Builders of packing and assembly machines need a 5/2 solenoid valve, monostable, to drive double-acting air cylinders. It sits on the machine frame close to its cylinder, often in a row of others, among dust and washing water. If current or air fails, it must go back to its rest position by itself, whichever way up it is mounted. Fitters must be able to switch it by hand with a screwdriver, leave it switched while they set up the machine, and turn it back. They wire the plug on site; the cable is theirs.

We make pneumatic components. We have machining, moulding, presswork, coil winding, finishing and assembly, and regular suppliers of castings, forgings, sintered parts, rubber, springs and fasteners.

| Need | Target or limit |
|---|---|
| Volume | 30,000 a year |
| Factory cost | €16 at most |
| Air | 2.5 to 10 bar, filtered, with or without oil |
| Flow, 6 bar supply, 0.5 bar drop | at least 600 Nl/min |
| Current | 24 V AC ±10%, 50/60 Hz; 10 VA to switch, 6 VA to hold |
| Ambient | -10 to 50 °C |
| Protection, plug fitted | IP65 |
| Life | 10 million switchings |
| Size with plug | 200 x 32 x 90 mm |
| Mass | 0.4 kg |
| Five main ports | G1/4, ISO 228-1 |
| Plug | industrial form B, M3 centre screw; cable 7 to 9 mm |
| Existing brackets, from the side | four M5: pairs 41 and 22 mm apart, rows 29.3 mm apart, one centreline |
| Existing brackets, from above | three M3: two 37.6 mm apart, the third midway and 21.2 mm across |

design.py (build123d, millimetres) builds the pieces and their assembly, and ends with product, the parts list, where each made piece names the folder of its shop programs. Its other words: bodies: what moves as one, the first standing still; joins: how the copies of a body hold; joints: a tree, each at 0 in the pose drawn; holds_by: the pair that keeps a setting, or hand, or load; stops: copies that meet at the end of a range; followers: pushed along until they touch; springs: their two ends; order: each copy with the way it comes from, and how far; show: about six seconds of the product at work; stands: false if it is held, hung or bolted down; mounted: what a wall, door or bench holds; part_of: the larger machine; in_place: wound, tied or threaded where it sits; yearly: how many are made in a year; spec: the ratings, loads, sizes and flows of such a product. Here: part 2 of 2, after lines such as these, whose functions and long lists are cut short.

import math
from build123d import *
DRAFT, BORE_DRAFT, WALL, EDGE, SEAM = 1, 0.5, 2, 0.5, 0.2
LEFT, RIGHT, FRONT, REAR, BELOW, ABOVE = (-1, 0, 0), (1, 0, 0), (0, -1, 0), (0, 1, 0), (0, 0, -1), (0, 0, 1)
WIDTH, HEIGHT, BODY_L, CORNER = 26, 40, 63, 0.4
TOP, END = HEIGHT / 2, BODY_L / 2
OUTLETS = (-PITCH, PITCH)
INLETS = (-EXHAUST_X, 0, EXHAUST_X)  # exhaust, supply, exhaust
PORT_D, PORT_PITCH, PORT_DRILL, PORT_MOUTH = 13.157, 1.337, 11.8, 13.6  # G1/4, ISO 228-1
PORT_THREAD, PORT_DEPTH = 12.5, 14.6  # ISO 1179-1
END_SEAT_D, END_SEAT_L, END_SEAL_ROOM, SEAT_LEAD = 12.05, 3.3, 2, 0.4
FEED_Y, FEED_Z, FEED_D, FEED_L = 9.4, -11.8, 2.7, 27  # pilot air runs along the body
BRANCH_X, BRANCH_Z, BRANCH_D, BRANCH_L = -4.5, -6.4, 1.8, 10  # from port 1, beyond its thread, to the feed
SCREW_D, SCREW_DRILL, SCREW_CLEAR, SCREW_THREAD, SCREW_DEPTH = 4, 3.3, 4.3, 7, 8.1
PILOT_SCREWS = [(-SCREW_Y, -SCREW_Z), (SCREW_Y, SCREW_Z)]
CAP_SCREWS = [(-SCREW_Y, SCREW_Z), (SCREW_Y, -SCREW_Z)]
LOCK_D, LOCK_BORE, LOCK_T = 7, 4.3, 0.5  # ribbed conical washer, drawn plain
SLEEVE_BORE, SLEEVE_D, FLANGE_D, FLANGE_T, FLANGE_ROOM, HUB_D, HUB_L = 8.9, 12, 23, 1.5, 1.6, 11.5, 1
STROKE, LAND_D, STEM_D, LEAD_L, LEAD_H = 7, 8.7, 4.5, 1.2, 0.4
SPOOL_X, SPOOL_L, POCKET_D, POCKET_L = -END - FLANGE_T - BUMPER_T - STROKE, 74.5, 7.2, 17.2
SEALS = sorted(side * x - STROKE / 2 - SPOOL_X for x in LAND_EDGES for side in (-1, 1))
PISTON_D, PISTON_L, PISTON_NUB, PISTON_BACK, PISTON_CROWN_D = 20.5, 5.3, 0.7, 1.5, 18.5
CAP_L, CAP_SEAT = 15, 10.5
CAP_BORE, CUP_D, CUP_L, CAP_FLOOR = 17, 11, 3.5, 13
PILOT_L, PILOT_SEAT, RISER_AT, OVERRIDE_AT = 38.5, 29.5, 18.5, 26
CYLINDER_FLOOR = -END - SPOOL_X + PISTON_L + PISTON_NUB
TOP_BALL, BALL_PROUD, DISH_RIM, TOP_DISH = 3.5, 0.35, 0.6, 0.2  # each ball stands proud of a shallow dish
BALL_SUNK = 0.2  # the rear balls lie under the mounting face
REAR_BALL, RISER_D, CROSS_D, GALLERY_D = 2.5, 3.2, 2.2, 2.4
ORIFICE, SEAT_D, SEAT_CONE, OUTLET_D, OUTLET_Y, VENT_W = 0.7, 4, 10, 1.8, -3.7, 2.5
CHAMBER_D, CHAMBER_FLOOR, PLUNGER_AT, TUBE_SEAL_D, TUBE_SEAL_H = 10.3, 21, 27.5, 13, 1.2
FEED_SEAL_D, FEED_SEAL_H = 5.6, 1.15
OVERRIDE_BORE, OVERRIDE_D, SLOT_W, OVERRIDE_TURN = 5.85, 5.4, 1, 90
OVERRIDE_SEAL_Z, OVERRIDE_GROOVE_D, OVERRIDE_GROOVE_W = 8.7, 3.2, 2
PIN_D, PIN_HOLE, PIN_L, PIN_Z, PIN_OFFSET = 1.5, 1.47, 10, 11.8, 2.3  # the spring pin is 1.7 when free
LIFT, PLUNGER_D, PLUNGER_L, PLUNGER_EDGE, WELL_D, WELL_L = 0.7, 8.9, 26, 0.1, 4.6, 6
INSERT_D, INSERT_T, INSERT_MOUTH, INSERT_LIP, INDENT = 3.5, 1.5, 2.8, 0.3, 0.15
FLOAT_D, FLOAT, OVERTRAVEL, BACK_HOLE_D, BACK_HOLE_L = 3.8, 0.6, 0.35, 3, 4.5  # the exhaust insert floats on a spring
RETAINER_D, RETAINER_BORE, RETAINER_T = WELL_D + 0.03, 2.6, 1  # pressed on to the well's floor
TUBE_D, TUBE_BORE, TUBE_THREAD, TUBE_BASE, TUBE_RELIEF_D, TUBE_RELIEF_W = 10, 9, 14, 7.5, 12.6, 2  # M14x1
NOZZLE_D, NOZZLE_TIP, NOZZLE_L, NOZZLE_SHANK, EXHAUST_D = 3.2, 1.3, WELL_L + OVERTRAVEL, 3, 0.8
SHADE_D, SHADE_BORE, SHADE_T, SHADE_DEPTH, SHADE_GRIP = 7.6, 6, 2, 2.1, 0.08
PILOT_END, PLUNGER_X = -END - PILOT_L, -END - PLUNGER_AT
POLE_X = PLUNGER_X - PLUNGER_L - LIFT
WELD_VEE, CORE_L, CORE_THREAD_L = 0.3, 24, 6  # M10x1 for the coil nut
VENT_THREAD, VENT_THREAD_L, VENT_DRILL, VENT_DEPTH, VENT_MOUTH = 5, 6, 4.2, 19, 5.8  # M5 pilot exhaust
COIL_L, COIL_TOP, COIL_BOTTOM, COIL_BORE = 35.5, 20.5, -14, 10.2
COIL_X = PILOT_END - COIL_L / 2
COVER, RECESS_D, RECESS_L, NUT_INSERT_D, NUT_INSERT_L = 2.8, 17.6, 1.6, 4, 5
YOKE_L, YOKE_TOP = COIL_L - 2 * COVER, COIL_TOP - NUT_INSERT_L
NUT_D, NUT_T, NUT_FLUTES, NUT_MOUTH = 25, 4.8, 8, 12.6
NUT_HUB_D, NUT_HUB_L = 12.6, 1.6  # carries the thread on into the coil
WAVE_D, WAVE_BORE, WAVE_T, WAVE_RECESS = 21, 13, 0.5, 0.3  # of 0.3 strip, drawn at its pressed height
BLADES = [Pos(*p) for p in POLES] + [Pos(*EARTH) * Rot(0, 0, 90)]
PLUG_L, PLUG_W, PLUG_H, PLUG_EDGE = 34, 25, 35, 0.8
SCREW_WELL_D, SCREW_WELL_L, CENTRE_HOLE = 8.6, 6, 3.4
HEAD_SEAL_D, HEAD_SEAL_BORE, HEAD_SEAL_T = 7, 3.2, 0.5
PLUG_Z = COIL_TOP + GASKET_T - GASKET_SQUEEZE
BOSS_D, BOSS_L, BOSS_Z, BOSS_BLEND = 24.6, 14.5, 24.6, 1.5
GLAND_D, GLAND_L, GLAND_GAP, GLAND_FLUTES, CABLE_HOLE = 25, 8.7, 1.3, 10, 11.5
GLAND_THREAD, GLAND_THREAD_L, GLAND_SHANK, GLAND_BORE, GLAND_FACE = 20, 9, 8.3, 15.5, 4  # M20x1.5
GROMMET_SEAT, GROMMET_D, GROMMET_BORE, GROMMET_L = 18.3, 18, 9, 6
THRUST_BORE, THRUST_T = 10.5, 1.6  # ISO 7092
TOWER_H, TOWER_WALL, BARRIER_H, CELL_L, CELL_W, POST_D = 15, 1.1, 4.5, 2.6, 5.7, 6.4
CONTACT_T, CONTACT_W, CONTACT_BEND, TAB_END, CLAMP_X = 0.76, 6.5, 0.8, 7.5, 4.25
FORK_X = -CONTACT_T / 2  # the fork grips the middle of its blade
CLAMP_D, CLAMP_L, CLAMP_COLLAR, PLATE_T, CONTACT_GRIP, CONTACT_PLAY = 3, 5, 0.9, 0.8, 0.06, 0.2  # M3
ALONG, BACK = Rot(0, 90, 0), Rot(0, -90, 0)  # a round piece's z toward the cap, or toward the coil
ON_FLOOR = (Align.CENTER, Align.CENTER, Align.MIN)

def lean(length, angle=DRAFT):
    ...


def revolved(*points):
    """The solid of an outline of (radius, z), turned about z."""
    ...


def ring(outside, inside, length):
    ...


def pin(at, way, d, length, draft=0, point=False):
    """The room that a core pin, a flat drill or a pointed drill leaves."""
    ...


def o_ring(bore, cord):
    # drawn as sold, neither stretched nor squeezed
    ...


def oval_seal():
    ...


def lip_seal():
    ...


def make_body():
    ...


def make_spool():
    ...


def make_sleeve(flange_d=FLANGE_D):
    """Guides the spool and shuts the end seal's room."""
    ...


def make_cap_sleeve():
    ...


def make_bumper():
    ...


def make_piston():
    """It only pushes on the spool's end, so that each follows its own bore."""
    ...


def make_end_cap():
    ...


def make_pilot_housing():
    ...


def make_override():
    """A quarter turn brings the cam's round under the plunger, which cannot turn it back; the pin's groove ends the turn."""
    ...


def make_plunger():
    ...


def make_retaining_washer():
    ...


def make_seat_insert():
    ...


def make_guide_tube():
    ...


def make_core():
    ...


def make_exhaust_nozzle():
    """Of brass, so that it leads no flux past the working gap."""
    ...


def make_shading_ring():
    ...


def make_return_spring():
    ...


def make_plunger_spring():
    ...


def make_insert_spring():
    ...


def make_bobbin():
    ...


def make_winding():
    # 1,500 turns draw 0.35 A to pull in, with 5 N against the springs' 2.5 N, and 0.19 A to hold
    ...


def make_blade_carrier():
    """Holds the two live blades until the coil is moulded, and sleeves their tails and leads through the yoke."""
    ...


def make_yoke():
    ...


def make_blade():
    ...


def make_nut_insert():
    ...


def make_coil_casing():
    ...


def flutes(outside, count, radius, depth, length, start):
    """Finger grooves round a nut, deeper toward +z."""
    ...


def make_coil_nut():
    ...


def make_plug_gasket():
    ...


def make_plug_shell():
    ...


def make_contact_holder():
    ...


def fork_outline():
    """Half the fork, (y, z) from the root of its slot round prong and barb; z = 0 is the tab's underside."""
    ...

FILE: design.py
def make_contact():
    """A fork that grips the blade, and a tab with a tapped collar for the wire's screw."""
    with BuildPart() as contact:
        with BuildSketch(Plane.XZ):
            with Locations((FORK_X, CONTACT_T)):
                RectangleRounded(TOP, TOP, CONTACT_BEND + CONTACT_T, align=(Align.MIN, Align.MAX))
            with Locations((FORK_X + CONTACT_T, 0)):
                RectangleRounded(TOP, TOP, CONTACT_BEND, align=(Align.MIN, Align.MAX), mode=Mode.SUBTRACT)
        extrude(amount=CONTACT_W, both=True)
        with BuildSketch(Plane.YZ.offset(TAB_END)):
            half = fork_outline() + [(CONTACT_W / 2, WALL)]
            Polygon(*half, *[(-y, z) for y, z in reversed(half)], align=None)
        extrude(amount=-TOP, mode=Mode.INTERSECT)
        with Locations((CLAMP_X, 0, -CLAMP_COLLAR)):
            Cylinder((CLAMP_D + CONTACT_T) / 2, CLAMP_COLLAR, align=ON_FLOOR)
            Hole(CLAMP_D / 2)
    return contact.part


def make_gland_nut():
    rim, hole, bore = GLAND_D / 2, CABLE_HOLE / 2, GLAND_BORE / 2
    with BuildPart() as nut:
        with BuildSketch(Plane.XZ) as section:
            Polygon((bore, -GLAND_SHANK), (GLAND_THREAD / 2, -GLAND_SHANK), (GLAND_THREAD / 2, 0), (rim - 0.8, 0), (rim, 1),
                    (rim - lean(GLAND_L), GLAND_L), (hole + lean(GLAND_FACE), GLAND_L), (hole, GLAND_L - GLAND_FACE),
                    (bore - lean(GLAND_SHANK + GLAND_L, BORE_DRAFT), GLAND_L - GLAND_FACE), align=None)
            fillet(section.vertices().group_by(Axis.Y)[-1], 0.9)
        revolve(axis=Axis.Z)
        add(flutes(GLAND_D, GLAND_FLUTES, 4, 0.7, GLAND_L, 0), mode=Mode.SUBTRACT)
    return nut.part


def make_grommet():
    return ring(GROMMET_D, GROMMET_BORE, GROMMET_L)


def cap_screw(length):
    with BuildPart() as screw:
        Cylinder(3.5, SCREW_D, align=ON_FLOOR)
        chamfer(screw.edges().sort_by(Axis.Z)[-1], 0.4)
        add(pin((0, 0, 0), (0, 0, -1), SCREW_D, length))
        with BuildSketch(Plane.XY.offset(SCREW_D)):
            RegularPolygon(1.5, 6, major_radius=False)
        extrude(amount=-2.2, mode=Mode.SUBTRACT)
    return screw.part


def pan_screw(d, length, head_d, head_h):
    return revolved((0, -length), (d / 2, -length), (d / 2, 0), (head_d / 2, 0), (head_d / 2, 0.45 * head_h), (0.29 * head_d, head_h), (0, head_h))


def clamp_plate():
    with BuildPart() as plate:
        with BuildSketch():
            RectangleRounded(CONTACT_W, CONTACT_W, EDGE)
            Circle(CLAMP_D / 2 + 0.1, mode=Mode.SUBTRACT)
        extrude(amount=PLATE_T)
    return plate.part


def ball(d):
    with BuildPart() as sphere:
        Sphere(d / 2)
    return sphere.part


def at(x, y=0, z=0):
    """A point of the product, given from the valve's axis."""
    return (x, y, TOP + z)


def thread(male, d, pitch, start, end):
    return {"male": male, "d": d, "pitch": pitch, "from": start, "to": end}


BOSS_X = -PLUG_L / 2 - BOSS_L
THREADS = {
    "Body": [thread(False, PORT_D, PORT_PITCH, (x, 0, s * TOP), (x, 0, s * (TOP - PORT_THREAD))) for s, xs in ((1, OUTLETS), (-1, INLETS)) for x in xs]
    + [thread(False, SCREW_D, 0.7, (s * END, y, z), (s * (END - SCREW_THREAD), y, z)) for s, yz in ((-1, PILOT_SCREWS), (1, CAP_SCREWS)) for y, z in yz],
    "Pilot housing": [thread(False, TUBE_THREAD, 1, (-PILOT_L, 0, 0), (TUBE_BASE - PILOT_L, 0, 0))],
    "Guide tube": [thread(True, TUBE_THREAD, 1, (0, 0, -TUBE_RELIEF_W), (0, 0, -TUBE_BASE))],
    "Core": [thread(True, TUBE_D, 1, (0, 0, CORE_L - CORE_THREAD_L), (0, 0, CORE_L)),
             thread(False, VENT_THREAD, 0.8, (0, 0, CORE_L), (0, 0, CORE_L - VENT_THREAD_L))],
    "Coil nut": [thread(False, TUBE_D, 1, (0, 0, -NUT_HUB_L), (0, 0, NUT_T - 1))],
    "Plug shell": [thread(False, GLAND_THREAD, 1.5, (BOSS_X, 0, BOSS_Z), (BOSS_X + GLAND_THREAD_L, 0, BOSS_Z))],
    "Gland nut": [thread(True, GLAND_THREAD, 1.5, (0, 0, 0), (0, 0, -GLAND_SHANK))],
}

OVERRIDE_X, RISER_X = -END - OVERRIDE_AT, -END - RISER_AT
SPRING_X, WELL_X = SPOOL_X + SPOOL_L - POCKET_L, PLUNGER_X - PLUNGER_L + WELL_L
GLAND_X, GLAND_Z = COIL_X + BOSS_X - GLAND_GAP, PLUG_Z + BOSS_Z

if __name__ == "__main__":
    sleeve, insert, seal, end_seal, coil_seal = make_sleeve(), make_seat_insert(), oval_seal(), o_ring(8.5, 1.8), o_ring(TUBE_D, 1)
    blade, contact, plate, clamp_screw, rear_ball = make_blade(), make_contact(), clamp_plate(), pan_screw(CLAMP_D, CLAMP_L, 5.6, 2.4), ball(REAR_BALL)
    lock_washer, long_screw, short_screw = ring(LOCK_D, LOCK_BORE, LOCK_T), cap_screw(35), cap_screw(16)
    coil, coil_face, plug = Location(at(COIL_X)), Location(at(COIL_X, 0, COIL_TOP)), Location(at(COIL_X, 0, PLUG_Z))
    assembly = Compound(children=[
        Location(at(0)) * make_body(),  # Body-1
        *[Location(at(SPOOL_X + z)) * ALONG * seal for z in SEALS],  # Spool seal
        *[Location(at(side * (END - END_SEAT_L + END_SEAL_ROOM / 2))) * ALONG * end_seal for side in (-1, 1)],  # End seal
        Location(at(-END)) * ALONG * sleeve,  # End sleeve-1
        Location(at(END)) * BACK * make_cap_sleeve(),  # Cap sleeve-1
        Location(at(END + FLANGE_ROOM / 2)) * ALONG * o_ring(19, 2),  # Cap seal-1
        Location(at(-END - FLANGE_T)) * BACK * make_bumper(),  # Bumper-1
        Location(at(SPOOL_X)) * ALONG * make_spool(),  # Spool-1
        Location(at(SPOOL_X)) * BACK * make_piston(),  # Piston-1
        Location(at(SPOOL_X - PISTON_BACK)) * BACK * lip_seal(),  # Piston seal-1
        Location(at(SPRING_X)) * ALONG * make_return_spring(),  # Return spring-1
        Location(at(END)) * make_end_cap(),  # End cap-1
        Location(at(-END)) * make_pilot_housing(),  # Pilot housing-1
        Location(at(-END - FEED_SEAL_H / 2, FEED_Y, FEED_Z)) * BACK * o_ring(2.5, 1.5),  # Feed seal-1
        *[Location(at(-END - PILOT_SEAT, y, z)) * BACK * lock_washer for y, z in PILOT_SCREWS],  # Lock washer
        *[Location(at(END + CAP_SEAT, y, z)) * ALONG * lock_washer for y, z in CAP_SCREWS],  # Lock washer
        *[Location(at(-END - PILOT_SEAT - LOCK_T, y, z)) * BACK * long_screw for y, z in PILOT_SCREWS],  # Pilot screw
        *[Location(at(END + CAP_SEAT + LOCK_T, y, z)) * ALONG * short_screw for y, z in CAP_SCREWS],  # Cap screw
        Location(at(RISER_X, 0, TOP - TOP_DISH + BALL_PROUD - TOP_BALL / 2)) * ball(TOP_BALL),  # Top ball-1
        Location(at(RISER_X, (WIDTH - REAR_BALL) / 2 - BALL_SUNK, FEED_Z)) * rear_ball,  # Rear ball-1
        Location(at(BRANCH_X, (WIDTH - REAR_BALL) / 2 - BALL_SUNK, BRANCH_Z)) * rear_ball,  # Rear ball-2
        Location(at(OVERRIDE_X)) * make_override(),  # Override-1
        Location(at(OVERRIDE_X, 0, OVERRIDE_SEAL_Z)) * o_ring(3, 1.5),  # Override seal-1
        Location(at(OVERRIDE_X + PIN_OFFSET, PIN_L / 2, PIN_Z)) * Rot(90, 0, 0) * ring(PIN_D, 0.9, PIN_L),  # Override pin-1
        Location(at(PLUNGER_X)) * BACK * make_plunger(),  # Plunger-1
        Location(at(PLUNGER_X - INSERT_LIP)) * BACK * insert,  # Seat insert-1
        Location(at(WELL_X)) * ALONG * insert,  # Seat insert-2
        Location(at(WELL_X + INSERT_T)) * ALONG * make_insert_spring(),  # Insert spring-1
        Location(at(WELL_X)) * BACK * make_retaining_washer(),  # Retaining washer-1
        Location(at(WELL_X - RETAINER_T)) * BACK * make_plunger_spring(),  # Plunger spring-1
        Location(at(PILOT_END + TUBE_BASE + TUBE_SEAL_H / 2)) * BACK * o_ring(10, 1.5),  # Tube seal-1
        Location(at(PILOT_END)) * BACK * make_guide_tube(),  # Guide tube-1
        Location(at(POLE_X)) * BACK * make_core(),  # Core-1
        Location(at(POLE_X)) * ALONG * make_exhaust_nozzle(),  # Exhaust nozzle-1
        Location(at(POLE_X - SHADE_DEPTH)) * ALONG * make_shading_ring(),  # Shading ring-1
        coil * ALONG * make_bobbin(),  # Bobbin-1
        coil * make_winding(),  # Winding-1
        coil * make_yoke(),  # Yoke-1
        coil * Pos(0, 0, YOKE_TOP) * make_blade_carrier(),  # Blade carrier-1
        *[coil_face * place * blade for place in BLADES],  # Blade
        coil_face * make_nut_insert(),  # Nut insert-1
        coil * make_coil_casing(),  # Coil casing-1
        *[Location(at(COIL_X + side * (COIL_L - COVER - RECESS_L) / 2)) * ALONG * coil_seal for side in (1, -1)],  # Coil seal
        Location(at(PILOT_END - COIL_L)) * BACK * ring(WAVE_D, WAVE_BORE, WAVE_T),  # Wave washer-1
        Location(at(PILOT_END - COIL_L - WAVE_T + WAVE_RECESS)) * BACK * make_coil_nut(),  # Coil nut-1
        coil_face * make_plug_gasket(),  # Plug gasket-1
        plug * make_plug_shell(),  # Plug shell-1
        plug * make_contact_holder(),  # Contact holder-1
        *[plug * place * Pos(0, 0, TOWER_H) * contact for place in BLADES],  # Contact
        *[plug * place * Pos(CLAMP_X, 0, TOWER_H + CONTACT_T) * plate for place in BLADES],  # Clamp plate
        *[plug * place * Pos(CLAMP_X, 0, TOWER_H + CONTACT_T + PLATE_T) * clamp_screw for place in BLADES],  # Terminal screw
        plug * Pos(0, 0, PLUG_H - SCREW_WELL_L) * ring(HEAD_SEAL_D, HEAD_SEAL_BORE, HEAD_SEAL_T),  # Sealing washer-1
        plug * Pos(0, 0, PLUG_H - SCREW_WELL_L + HEAD_SEAL_T) * pan_screw(3, 35, 5.6, 2.4),  # Plug screw-1
        Location(at(COIL_X - PLUG_L / 2, 0, GLAND_Z)) * BACK * make_grommet(),  # Grommet-1
        Location(at(GLAND_X + GLAND_SHANK, 0, GLAND_Z)) * ALONG * ring(GROMMET_D, THRUST_BORE, THRUST_T),  # Gland washer-1
        Location(at(GLAND_X, 0, GLAND_Z)) * BACK * make_gland_nut(),  # Gland nut-1
    ])


def made(name, material, finish, **more):
    threads = {"threads": THREADS[name]} if name in THREADS else {}
    return {name: {"folder": name.lower().replace(" ", "_"), "material": material, "finish": finish, **threads, **more}}


def put(way, travel, *copies):
    return {"put": list(copies), "from": way, "travel": travel}


def group(name, first, *steps):
    return {"group": name, "steps": [{"put": [first]}, *steps]}


def air(inlet, outlet, opens, shuts):
    return {"of": "air", "bar": 10, "in": PORTS[inlet], "out": PORTS[outlet], "open": {"piston": opens}, "shut": {"piston": shuts}, "bore": 7.5}


BEIGE, BLACK = "#c9c4b0", "#353535 plastic"
PORTS = {**{n: at(x, 0, TOP - 2) for n, x in zip((4, 2), OUTLETS)}, **{n: at(x, 0, 2 - TOP) for n, x in zip((5, 1, 3), INLETS)}}

product = {
    "name": "5/2 solenoid valve, monostable, G1/4, 24 V AC",
    "yearly": 30000,
    "part_of": "pneumatic machine",
    "stands": False,
    "mounted": ["Body-1"],
    "pieces": {
        **made("Body", "aluminium 6061-T6", BEIGE + " paint", inside="aluminium"),  # only ports, threads, bore and end faces are unpainted
        **made("Spool", "aluminium 6061-T6", "anodised aluminium"),
        **made("End sleeve", "acetal (POM)", "white plastic"),
        **made("Cap sleeve", "acetal (POM)", "white plastic"),
        **made("Piston", "acetal (POM)", "white plastic"),
        **made("Bumper", "rubber NBR", "black rubber"),
        **made("Return spring", "spring steel", "blackened steel"),  # EN 10270-1 DH
        **made("End cap", "PBT-GF30", BEIGE + " plastic"),
        **made("Pilot housing", "PBT-GF30", BEIGE + " plastic", set=True),  # staked over its two balls
        **made("Override", "PA6-GF30", "#45464c plastic"),
        **made("Plunger", "stainless steel 430", "stainless steel"),
        **made("Seat insert", "rubber NBR", "black rubber"),
        **made("Plunger spring", "stainless spring steel 301", "stainless steel"),
        **made("Insert spring", "stainless spring steel 301", "stainless steel"),
        **made("Retaining washer", "brass C360", "brass"),
        **made("Guide tube", "stainless steel 304", "stainless steel"),
        **made("Core", "stainless steel 430", "stainless steel"),
        **made("Exhaust nozzle", "brass C360", "brass"),
        **made("Shading ring", "copper", "copper"),
        **made("Bobbin", "PA6-GF30 V0", "white plastic"),
        **made("Winding", "copper winding", "copper"),
        **made("Yoke", "steel DC01", "zinc steel"),
        **made("Blade carrier", "PA6-GF30 V0", "white plastic"),
        **made("Blade", "brass C260", "tin"),
        **made("Coil casing", "PA6-GF30 V0", BLACK),
        **made("Coil nut", "PA6-GF30", BLACK),
        **made("Plug gasket", "TPE", BLACK),
        **made("Plug shell", "PA6-GF30", BLACK),
        **made("Contact holder", "PA6 V0", BLACK),
        **made("Contact", "brass C260", "nickel", flexible=True),  # the fork springs open on its blade
        **made("Grommet", "rubber NBR", "black rubber"),
        **made("Gland nut", "PA6-GF30", BLACK),
        "Spool seal": {"bought": "oval pneumatic spool seal 9 x 5 x 1.4", "material": "rubber NBR", "finish": "black rubber", "grams": 0.07},
        "End seal": {"bought": "ORING 8.5x1.8", "material": "rubber NBR"},
        "Cap seal": {"bought": "ORING 19x2", "material": "rubber NBR"},
        "Piston seal": {"bought": "pneumatic piston lip seal 21 x 15 x 2.55", "material": "rubber NBR", "finish": "black rubber", "grams": 0.4},
        "Feed seal": {"bought": "ORING 2.5x1.5", "material": "rubber NBR"},
        "Coil seal": {"bought": "ORING 10x1", "material": "rubber NBR"},
        "Override seal": {"bought": "ORING 3x1.5", "material": "rubber NBR"},
        "Tube seal": {"bought": "ORING 10x1.5", "material": "rubber NBR"},
        "Pilot screw": {"bought": "ISO4762 M4x35", "finish": "zinc steel"},
        "Cap screw": {"bought": "ISO4762 M4x16", "finish": "zinc steel"},
        "Lock washer": {"bought": "ribbed conical lock washer 4.3 x 7 x 0.5", "material": "spring steel", "finish": "zinc steel", "grams": 0.1},
        "Top ball": {"bought": "BALL 3.5"},
        "Rear ball": {"bought": "BALL 2.5"},
        "Override pin": {"bought": "coiled spring pin ISO 8750 1.5 x 10", "material": "stainless spring steel 301", "finish": "stainless steel", "grams": 0.1},
        "Nut insert": {"bought": "INSERT M3x5"},  # knurled and moulded in, drawn plain
        "Wave washer": {"bought": "light wave spring washer 13 x 21 x 0.3, 1.5 high when free", "material": "stainless spring steel 301",
                        "finish": "stainless steel", "grams": 0.5},
        "Clamp plate": {"bought": "square terminal washer M3, 6.5 x 6.5 x 0.8", "material": "steel DC01", "finish": "zinc steel", "grams": 0.2},
        "Terminal screw": {"bought": "ISO7045 M3x5"},
        "Sealing washer": {"bought": "NYLON M3"},
        "Plug screw": {"bought": "ISO7045 M3x35"},
        "Gland washer": {"bought": "washer ISO 7092, size 10", "material": "mild steel S235", "finish": "zinc steel", "grams": 2},
    },
    "bodies": {"housing": ["Body-1"], "spool": ["Spool-1", *[f"Spool seal-{n}" for n in (1, 2, 3, 4)]], "piston": ["Piston-1", "Piston seal-1"],
               "plunger": ["Plunger-1", "Seat insert-1", "Retaining washer-1", "Insert spring-1"], "insert": ["Seat insert-2"],
               "override": ["Override-1", "Override seal-1"]},
    "joins": [["Bumper-1", "End sleeve-1", "press"], ["Retaining washer-1", "Plunger-1", "press"],
              ["Shading ring-1", "Core-1", "press"], ["Exhaust nozzle-1", "Core-1", "press"],
              ["Core-1", "Guide tube-1", "weld"],  # laser seam, all round and flush
              *[["Pilot housing-1", copy, how] for copy in ("Top ball-1", "Rear ball-1") for how in ("press", "stake")],
              ["Rear ball-2", "Body-1", "press"], ["Override pin-1", "Pilot housing-1", "press"], ["Seat insert-1", "Plunger-1", "snap"],
              ["Winding-1", "Bobbin-1", "linked"],  # wound on
              *[["Blade carrier-1", copy, "press"] for copy in ("Yoke-1", "Blade-1", "Blade-2")],
              ["Blade-1", "Winding-1", "solder"], ["Blade-2", "Winding-1", "solder"], ["Blade-3", "Yoke-1", "solder"],  # high-melting
              *[["Coil casing-1", copy, "overmould"]
                for copy in ("Yoke-1", "Bobbin-1", "Winding-1", "Blade carrier-1", "Nut insert-1", "Blade-1", "Blade-2", "Blade-3")],
              *[[f"Contact-{n}", "Contact holder-1", "snap"] for n in (1, 2, 3)],  # pressed in; the barbs cut into the nylon
              ["Contact holder-1", "Plug shell-1", "snap"]],
    "joints": [{"name": "spool", "type": "slide", "on": "housing", "moves": "spool", "at": at(0), "axis": RIGHT, "range": [0, STROKE]},
               {"name": "piston", "type": "slide", "on": "housing", "moves": "piston", "at": at(SPOOL_X), "axis": RIGHT, "range": [0, STROKE]},
               {"name": "plunger", "type": "slide", "on": "housing", "moves": "plunger", "at": at(PILOT_END), "axis": LEFT, "range": [0, LIFT]},
               {"name": "insert", "type": "slide", "on": "plunger", "moves": "insert", "at": at(WELL_X), "axis": RIGHT, "range": [0, FLOAT]},
               {"name": "override", "type": "hinge", "on": "housing", "moves": "override", "at": at(OVERRIDE_X, 0, PIN_Z), "axis": BELOW,
                "range": [0, OVERRIDE_TURN], "holds_by": ["Override seal-1", "Pilot housing-1"]}],
    "stops": [{"joint": "piston", "at": 0, "between": ["Piston-1", "Pilot housing-1"]},
              {"joint": "piston", "at": STROKE, "between": ["Piston-1", "Bumper-1"]},
              {"joint": "plunger", "at": 0, "between": ["Seat insert-1", "Pilot housing-1"]},
              {"joint": "plunger", "at": LIFT, "between": ["Plunger-1", "Core-1"]},
              {"joint": "insert", "at": 0, "between": ["Seat insert-2", "Retaining washer-1"]},
              {"joint": "insert", "at": FLOAT, "between": ["Seat insert-2", "Plunger-1"]},
              *[{"joint": "override", "at": angle, "between": ["Override-1", "Override pin-1"]} for angle in (0, OVERRIDE_TURN)]],
    "followers": [{"joint": "spool", "between": ["Spool-1", "Piston-1"], "toward": -1},
                  {"joint": "plunger", "between": ["Plunger-1", "Override-1"], "toward": -1},
                  {"joint": "insert", "between": ["Seat insert-2", "Exhaust nozzle-1"], "toward": -1}],
    "springs": [{"copy": "Return spring-1", "from": ["spool", at(SPRING_X)], "to": ["housing", at(END + CAP_FLOOR)]},
                {"copy": "Plunger spring-1", "from": ["plunger", at(WELL_X - RETAINER_T)], "to": ["housing", at(POLE_X)]},
                {"copy": "Insert spring-1", "from": ["insert", at(WELL_X + INSERT_T)], "to": ["plunger", at(WELL_X + INSERT_T + BACK_HOLE_L)]}],
    "order": [
        {"put": ["Body-1"]},
        put(REAR, 8, "Rear ball-2"),
        # the seals are stretched on over a fitting cone, the inner ones first
        group("spool", "Spool-1", put(LEFT, 40, "Spool seal-2"), put(LEFT, 25, "Spool seal-1"), put(RIGHT, 40, "Spool seal-3"), put(RIGHT, 25, "Spool seal-4")),
        put(LEFT, 80, "@spool"),
        put(LEFT, 16, "End seal-1"),
        put(RIGHT, 10, "End seal-2"),
        put(LEFT, 16, "End sleeve-1"),
        put(RIGHT, 10, "Cap sleeve-1"),
        put(LEFT, 12, "Bumper-1"),
        group("piston", "Piston-1", put(LEFT, 10, "Piston seal-1")),
        group("override", "Override-1", put(BELOW, 12, "Override seal-1")),
        group("plunger", "Plunger-1", put(RIGHT, 5, "Seat insert-1"),
              *[put(LEFT, 15, copy) for copy in ("Insert spring-1", "Seat insert-2", "Retaining washer-1", "Plunger spring-1")]),
        group("tube", "Core-1", put(RIGHT, 16, "Guide tube-1"), put(RIGHT, 30, "Shading ring-1"), put(RIGHT, 30, "Exhaust nozzle-1")),
        group("pilot", "Pilot housing-1", put(ABOVE, 8, "Top ball-1"), put(REAR, 8, "Rear ball-1"), put(ABOVE, 22, "@override"),
              put(REAR, 20, "Override pin-1"), put(LEFT, 14, "Tube seal-1"), put(LEFT, 16, "@plunger"), put(LEFT, 30, "@tube"),
              put(RIGHT, 20, "@piston"), put(RIGHT, 5, "Feed seal-1")),
        put(LEFT, 22, "@pilot"),
        put(LEFT, 12, "Lock washer-1", "Lock washer-2"),
        put(LEFT, 50, "Pilot screw-1", "Pilot screw-2"),
        put(RIGHT, 10, "Cap seal-1"),
        put(RIGHT, 22, "Return spring-1"),
        put(RIGHT, 16, "End cap-1"),
        put(RIGHT, 8, "Lock washer-3", "Lock washer-4"),
        put(RIGHT, 25, "Cap screw-1", "Cap screw-2"),
        group("yoke", "Yoke-1", put(ABOVE, 10, "Blade-3"), put(ABOVE, 10, "Blade carrier-1")),
        group("coil", "Bobbin-1", {"put": ["Winding-1"], "in_place": "wound"}, put(ABOVE, 32, "@yoke"),
              put(ABOVE, 10, "Blade-1", "Blade-2", "Nut insert-1"), put(ABOVE, 50, "Coil casing-1")),  # moulded round them
        put(LEFT, 45, "Coil seal-1"),
        put(LEFT, 45, "@coil"),
        put(LEFT, 10, "Coil seal-2"),
        put(LEFT, 10, "Wave washer-1"),
        put(LEFT, 10, "Coil nut-1"),
        group("plug", "Contact holder-1", put(ABOVE, 20, "Contact-1", "Contact-2", "Contact-3"),
              put(ABOVE, 8, "Clamp plate-1", "Clamp plate-2", "Clamp plate-3"),
              put(ABOVE, 12, "Terminal screw-1", "Terminal screw-2", "Terminal screw-3"), put(ABOVE, 22, "Plug shell-1"),
              put(LEFT, 18, "Grommet-1"), put(LEFT, 12, "Gland washer-1"), put(LEFT, 12, "Gland nut-1")),
        put(ABOVE, 15, "Plug gasket-1"),
        put(ABOVE, 15, "@plug"),
        put(ABOVE, 10, "Sealing washer-1"),
        put(ABOVE, 45, "Plug screw-1"),
    ],
    "show": [{"move": {"override": OVERRIDE_TURN}, "seconds": 1.5}, {"move": {"piston": STROKE}, "seconds": 1.5},
             {"move": {"override": 0}, "seconds": 1.5}, {"move": {"piston": 0}, "seconds": 1.5}],
    "spec": {
        "volts": 24, "watts": 2, "ip": 65, "size": [176, 28, 79], "grams": 270,
        "mates": [*[["Body-1", "G1/4 port", at(x, 0, TOP), ABOVE] for x in OUTLETS],
                  *[["Body-1", "G1/4 port", at(x, 0, -TOP), BELOW] for x in INLETS], ["Core-1", "M5"]],
        "flows": [air(1, 2, 0, STROKE), air(4, 5, 0, STROKE), air(1, 4, STROKE, 0), air(2, 3, STROKE, 0),
                  {"of": "air", "bar": 10, "in": PORTS[1], "out": at(-END - CYLINDER_FLOOR, OUTLET_Y),
                   "open": {"override": OVERRIDE_TURN}, "shut": {"override": 0}, "bore": ORIFICE},
                  {"of": "air", "bar": 10, "in": at(-END - CYLINDER_FLOOR, OUTLET_Y), "out": at(POLE_X - CORE_L + 2),
                   "open": {"override": 0}, "shut": {"override": OVERRIDE_TURN}, "bore": EXHAUST_D}],
        "work": [{"drive": "piston", "by": "fluid", "out": "spool", "travel": STROKE, "rated": 86},  # the piston at 2.5 bar
                 {"drive": "override", "by": "hand", "out": "plunger", "travel": 0.65}],  # 0.5 once its play is taken up
        "loads": [{"in": "Body-1", "bar": 10}, {"in": "Pilot housing-1", "bar": 10}, {"in": "End cap-1", "bar": 10}, {"in": "Guide tube-1", "bar": 10}],
    },
}
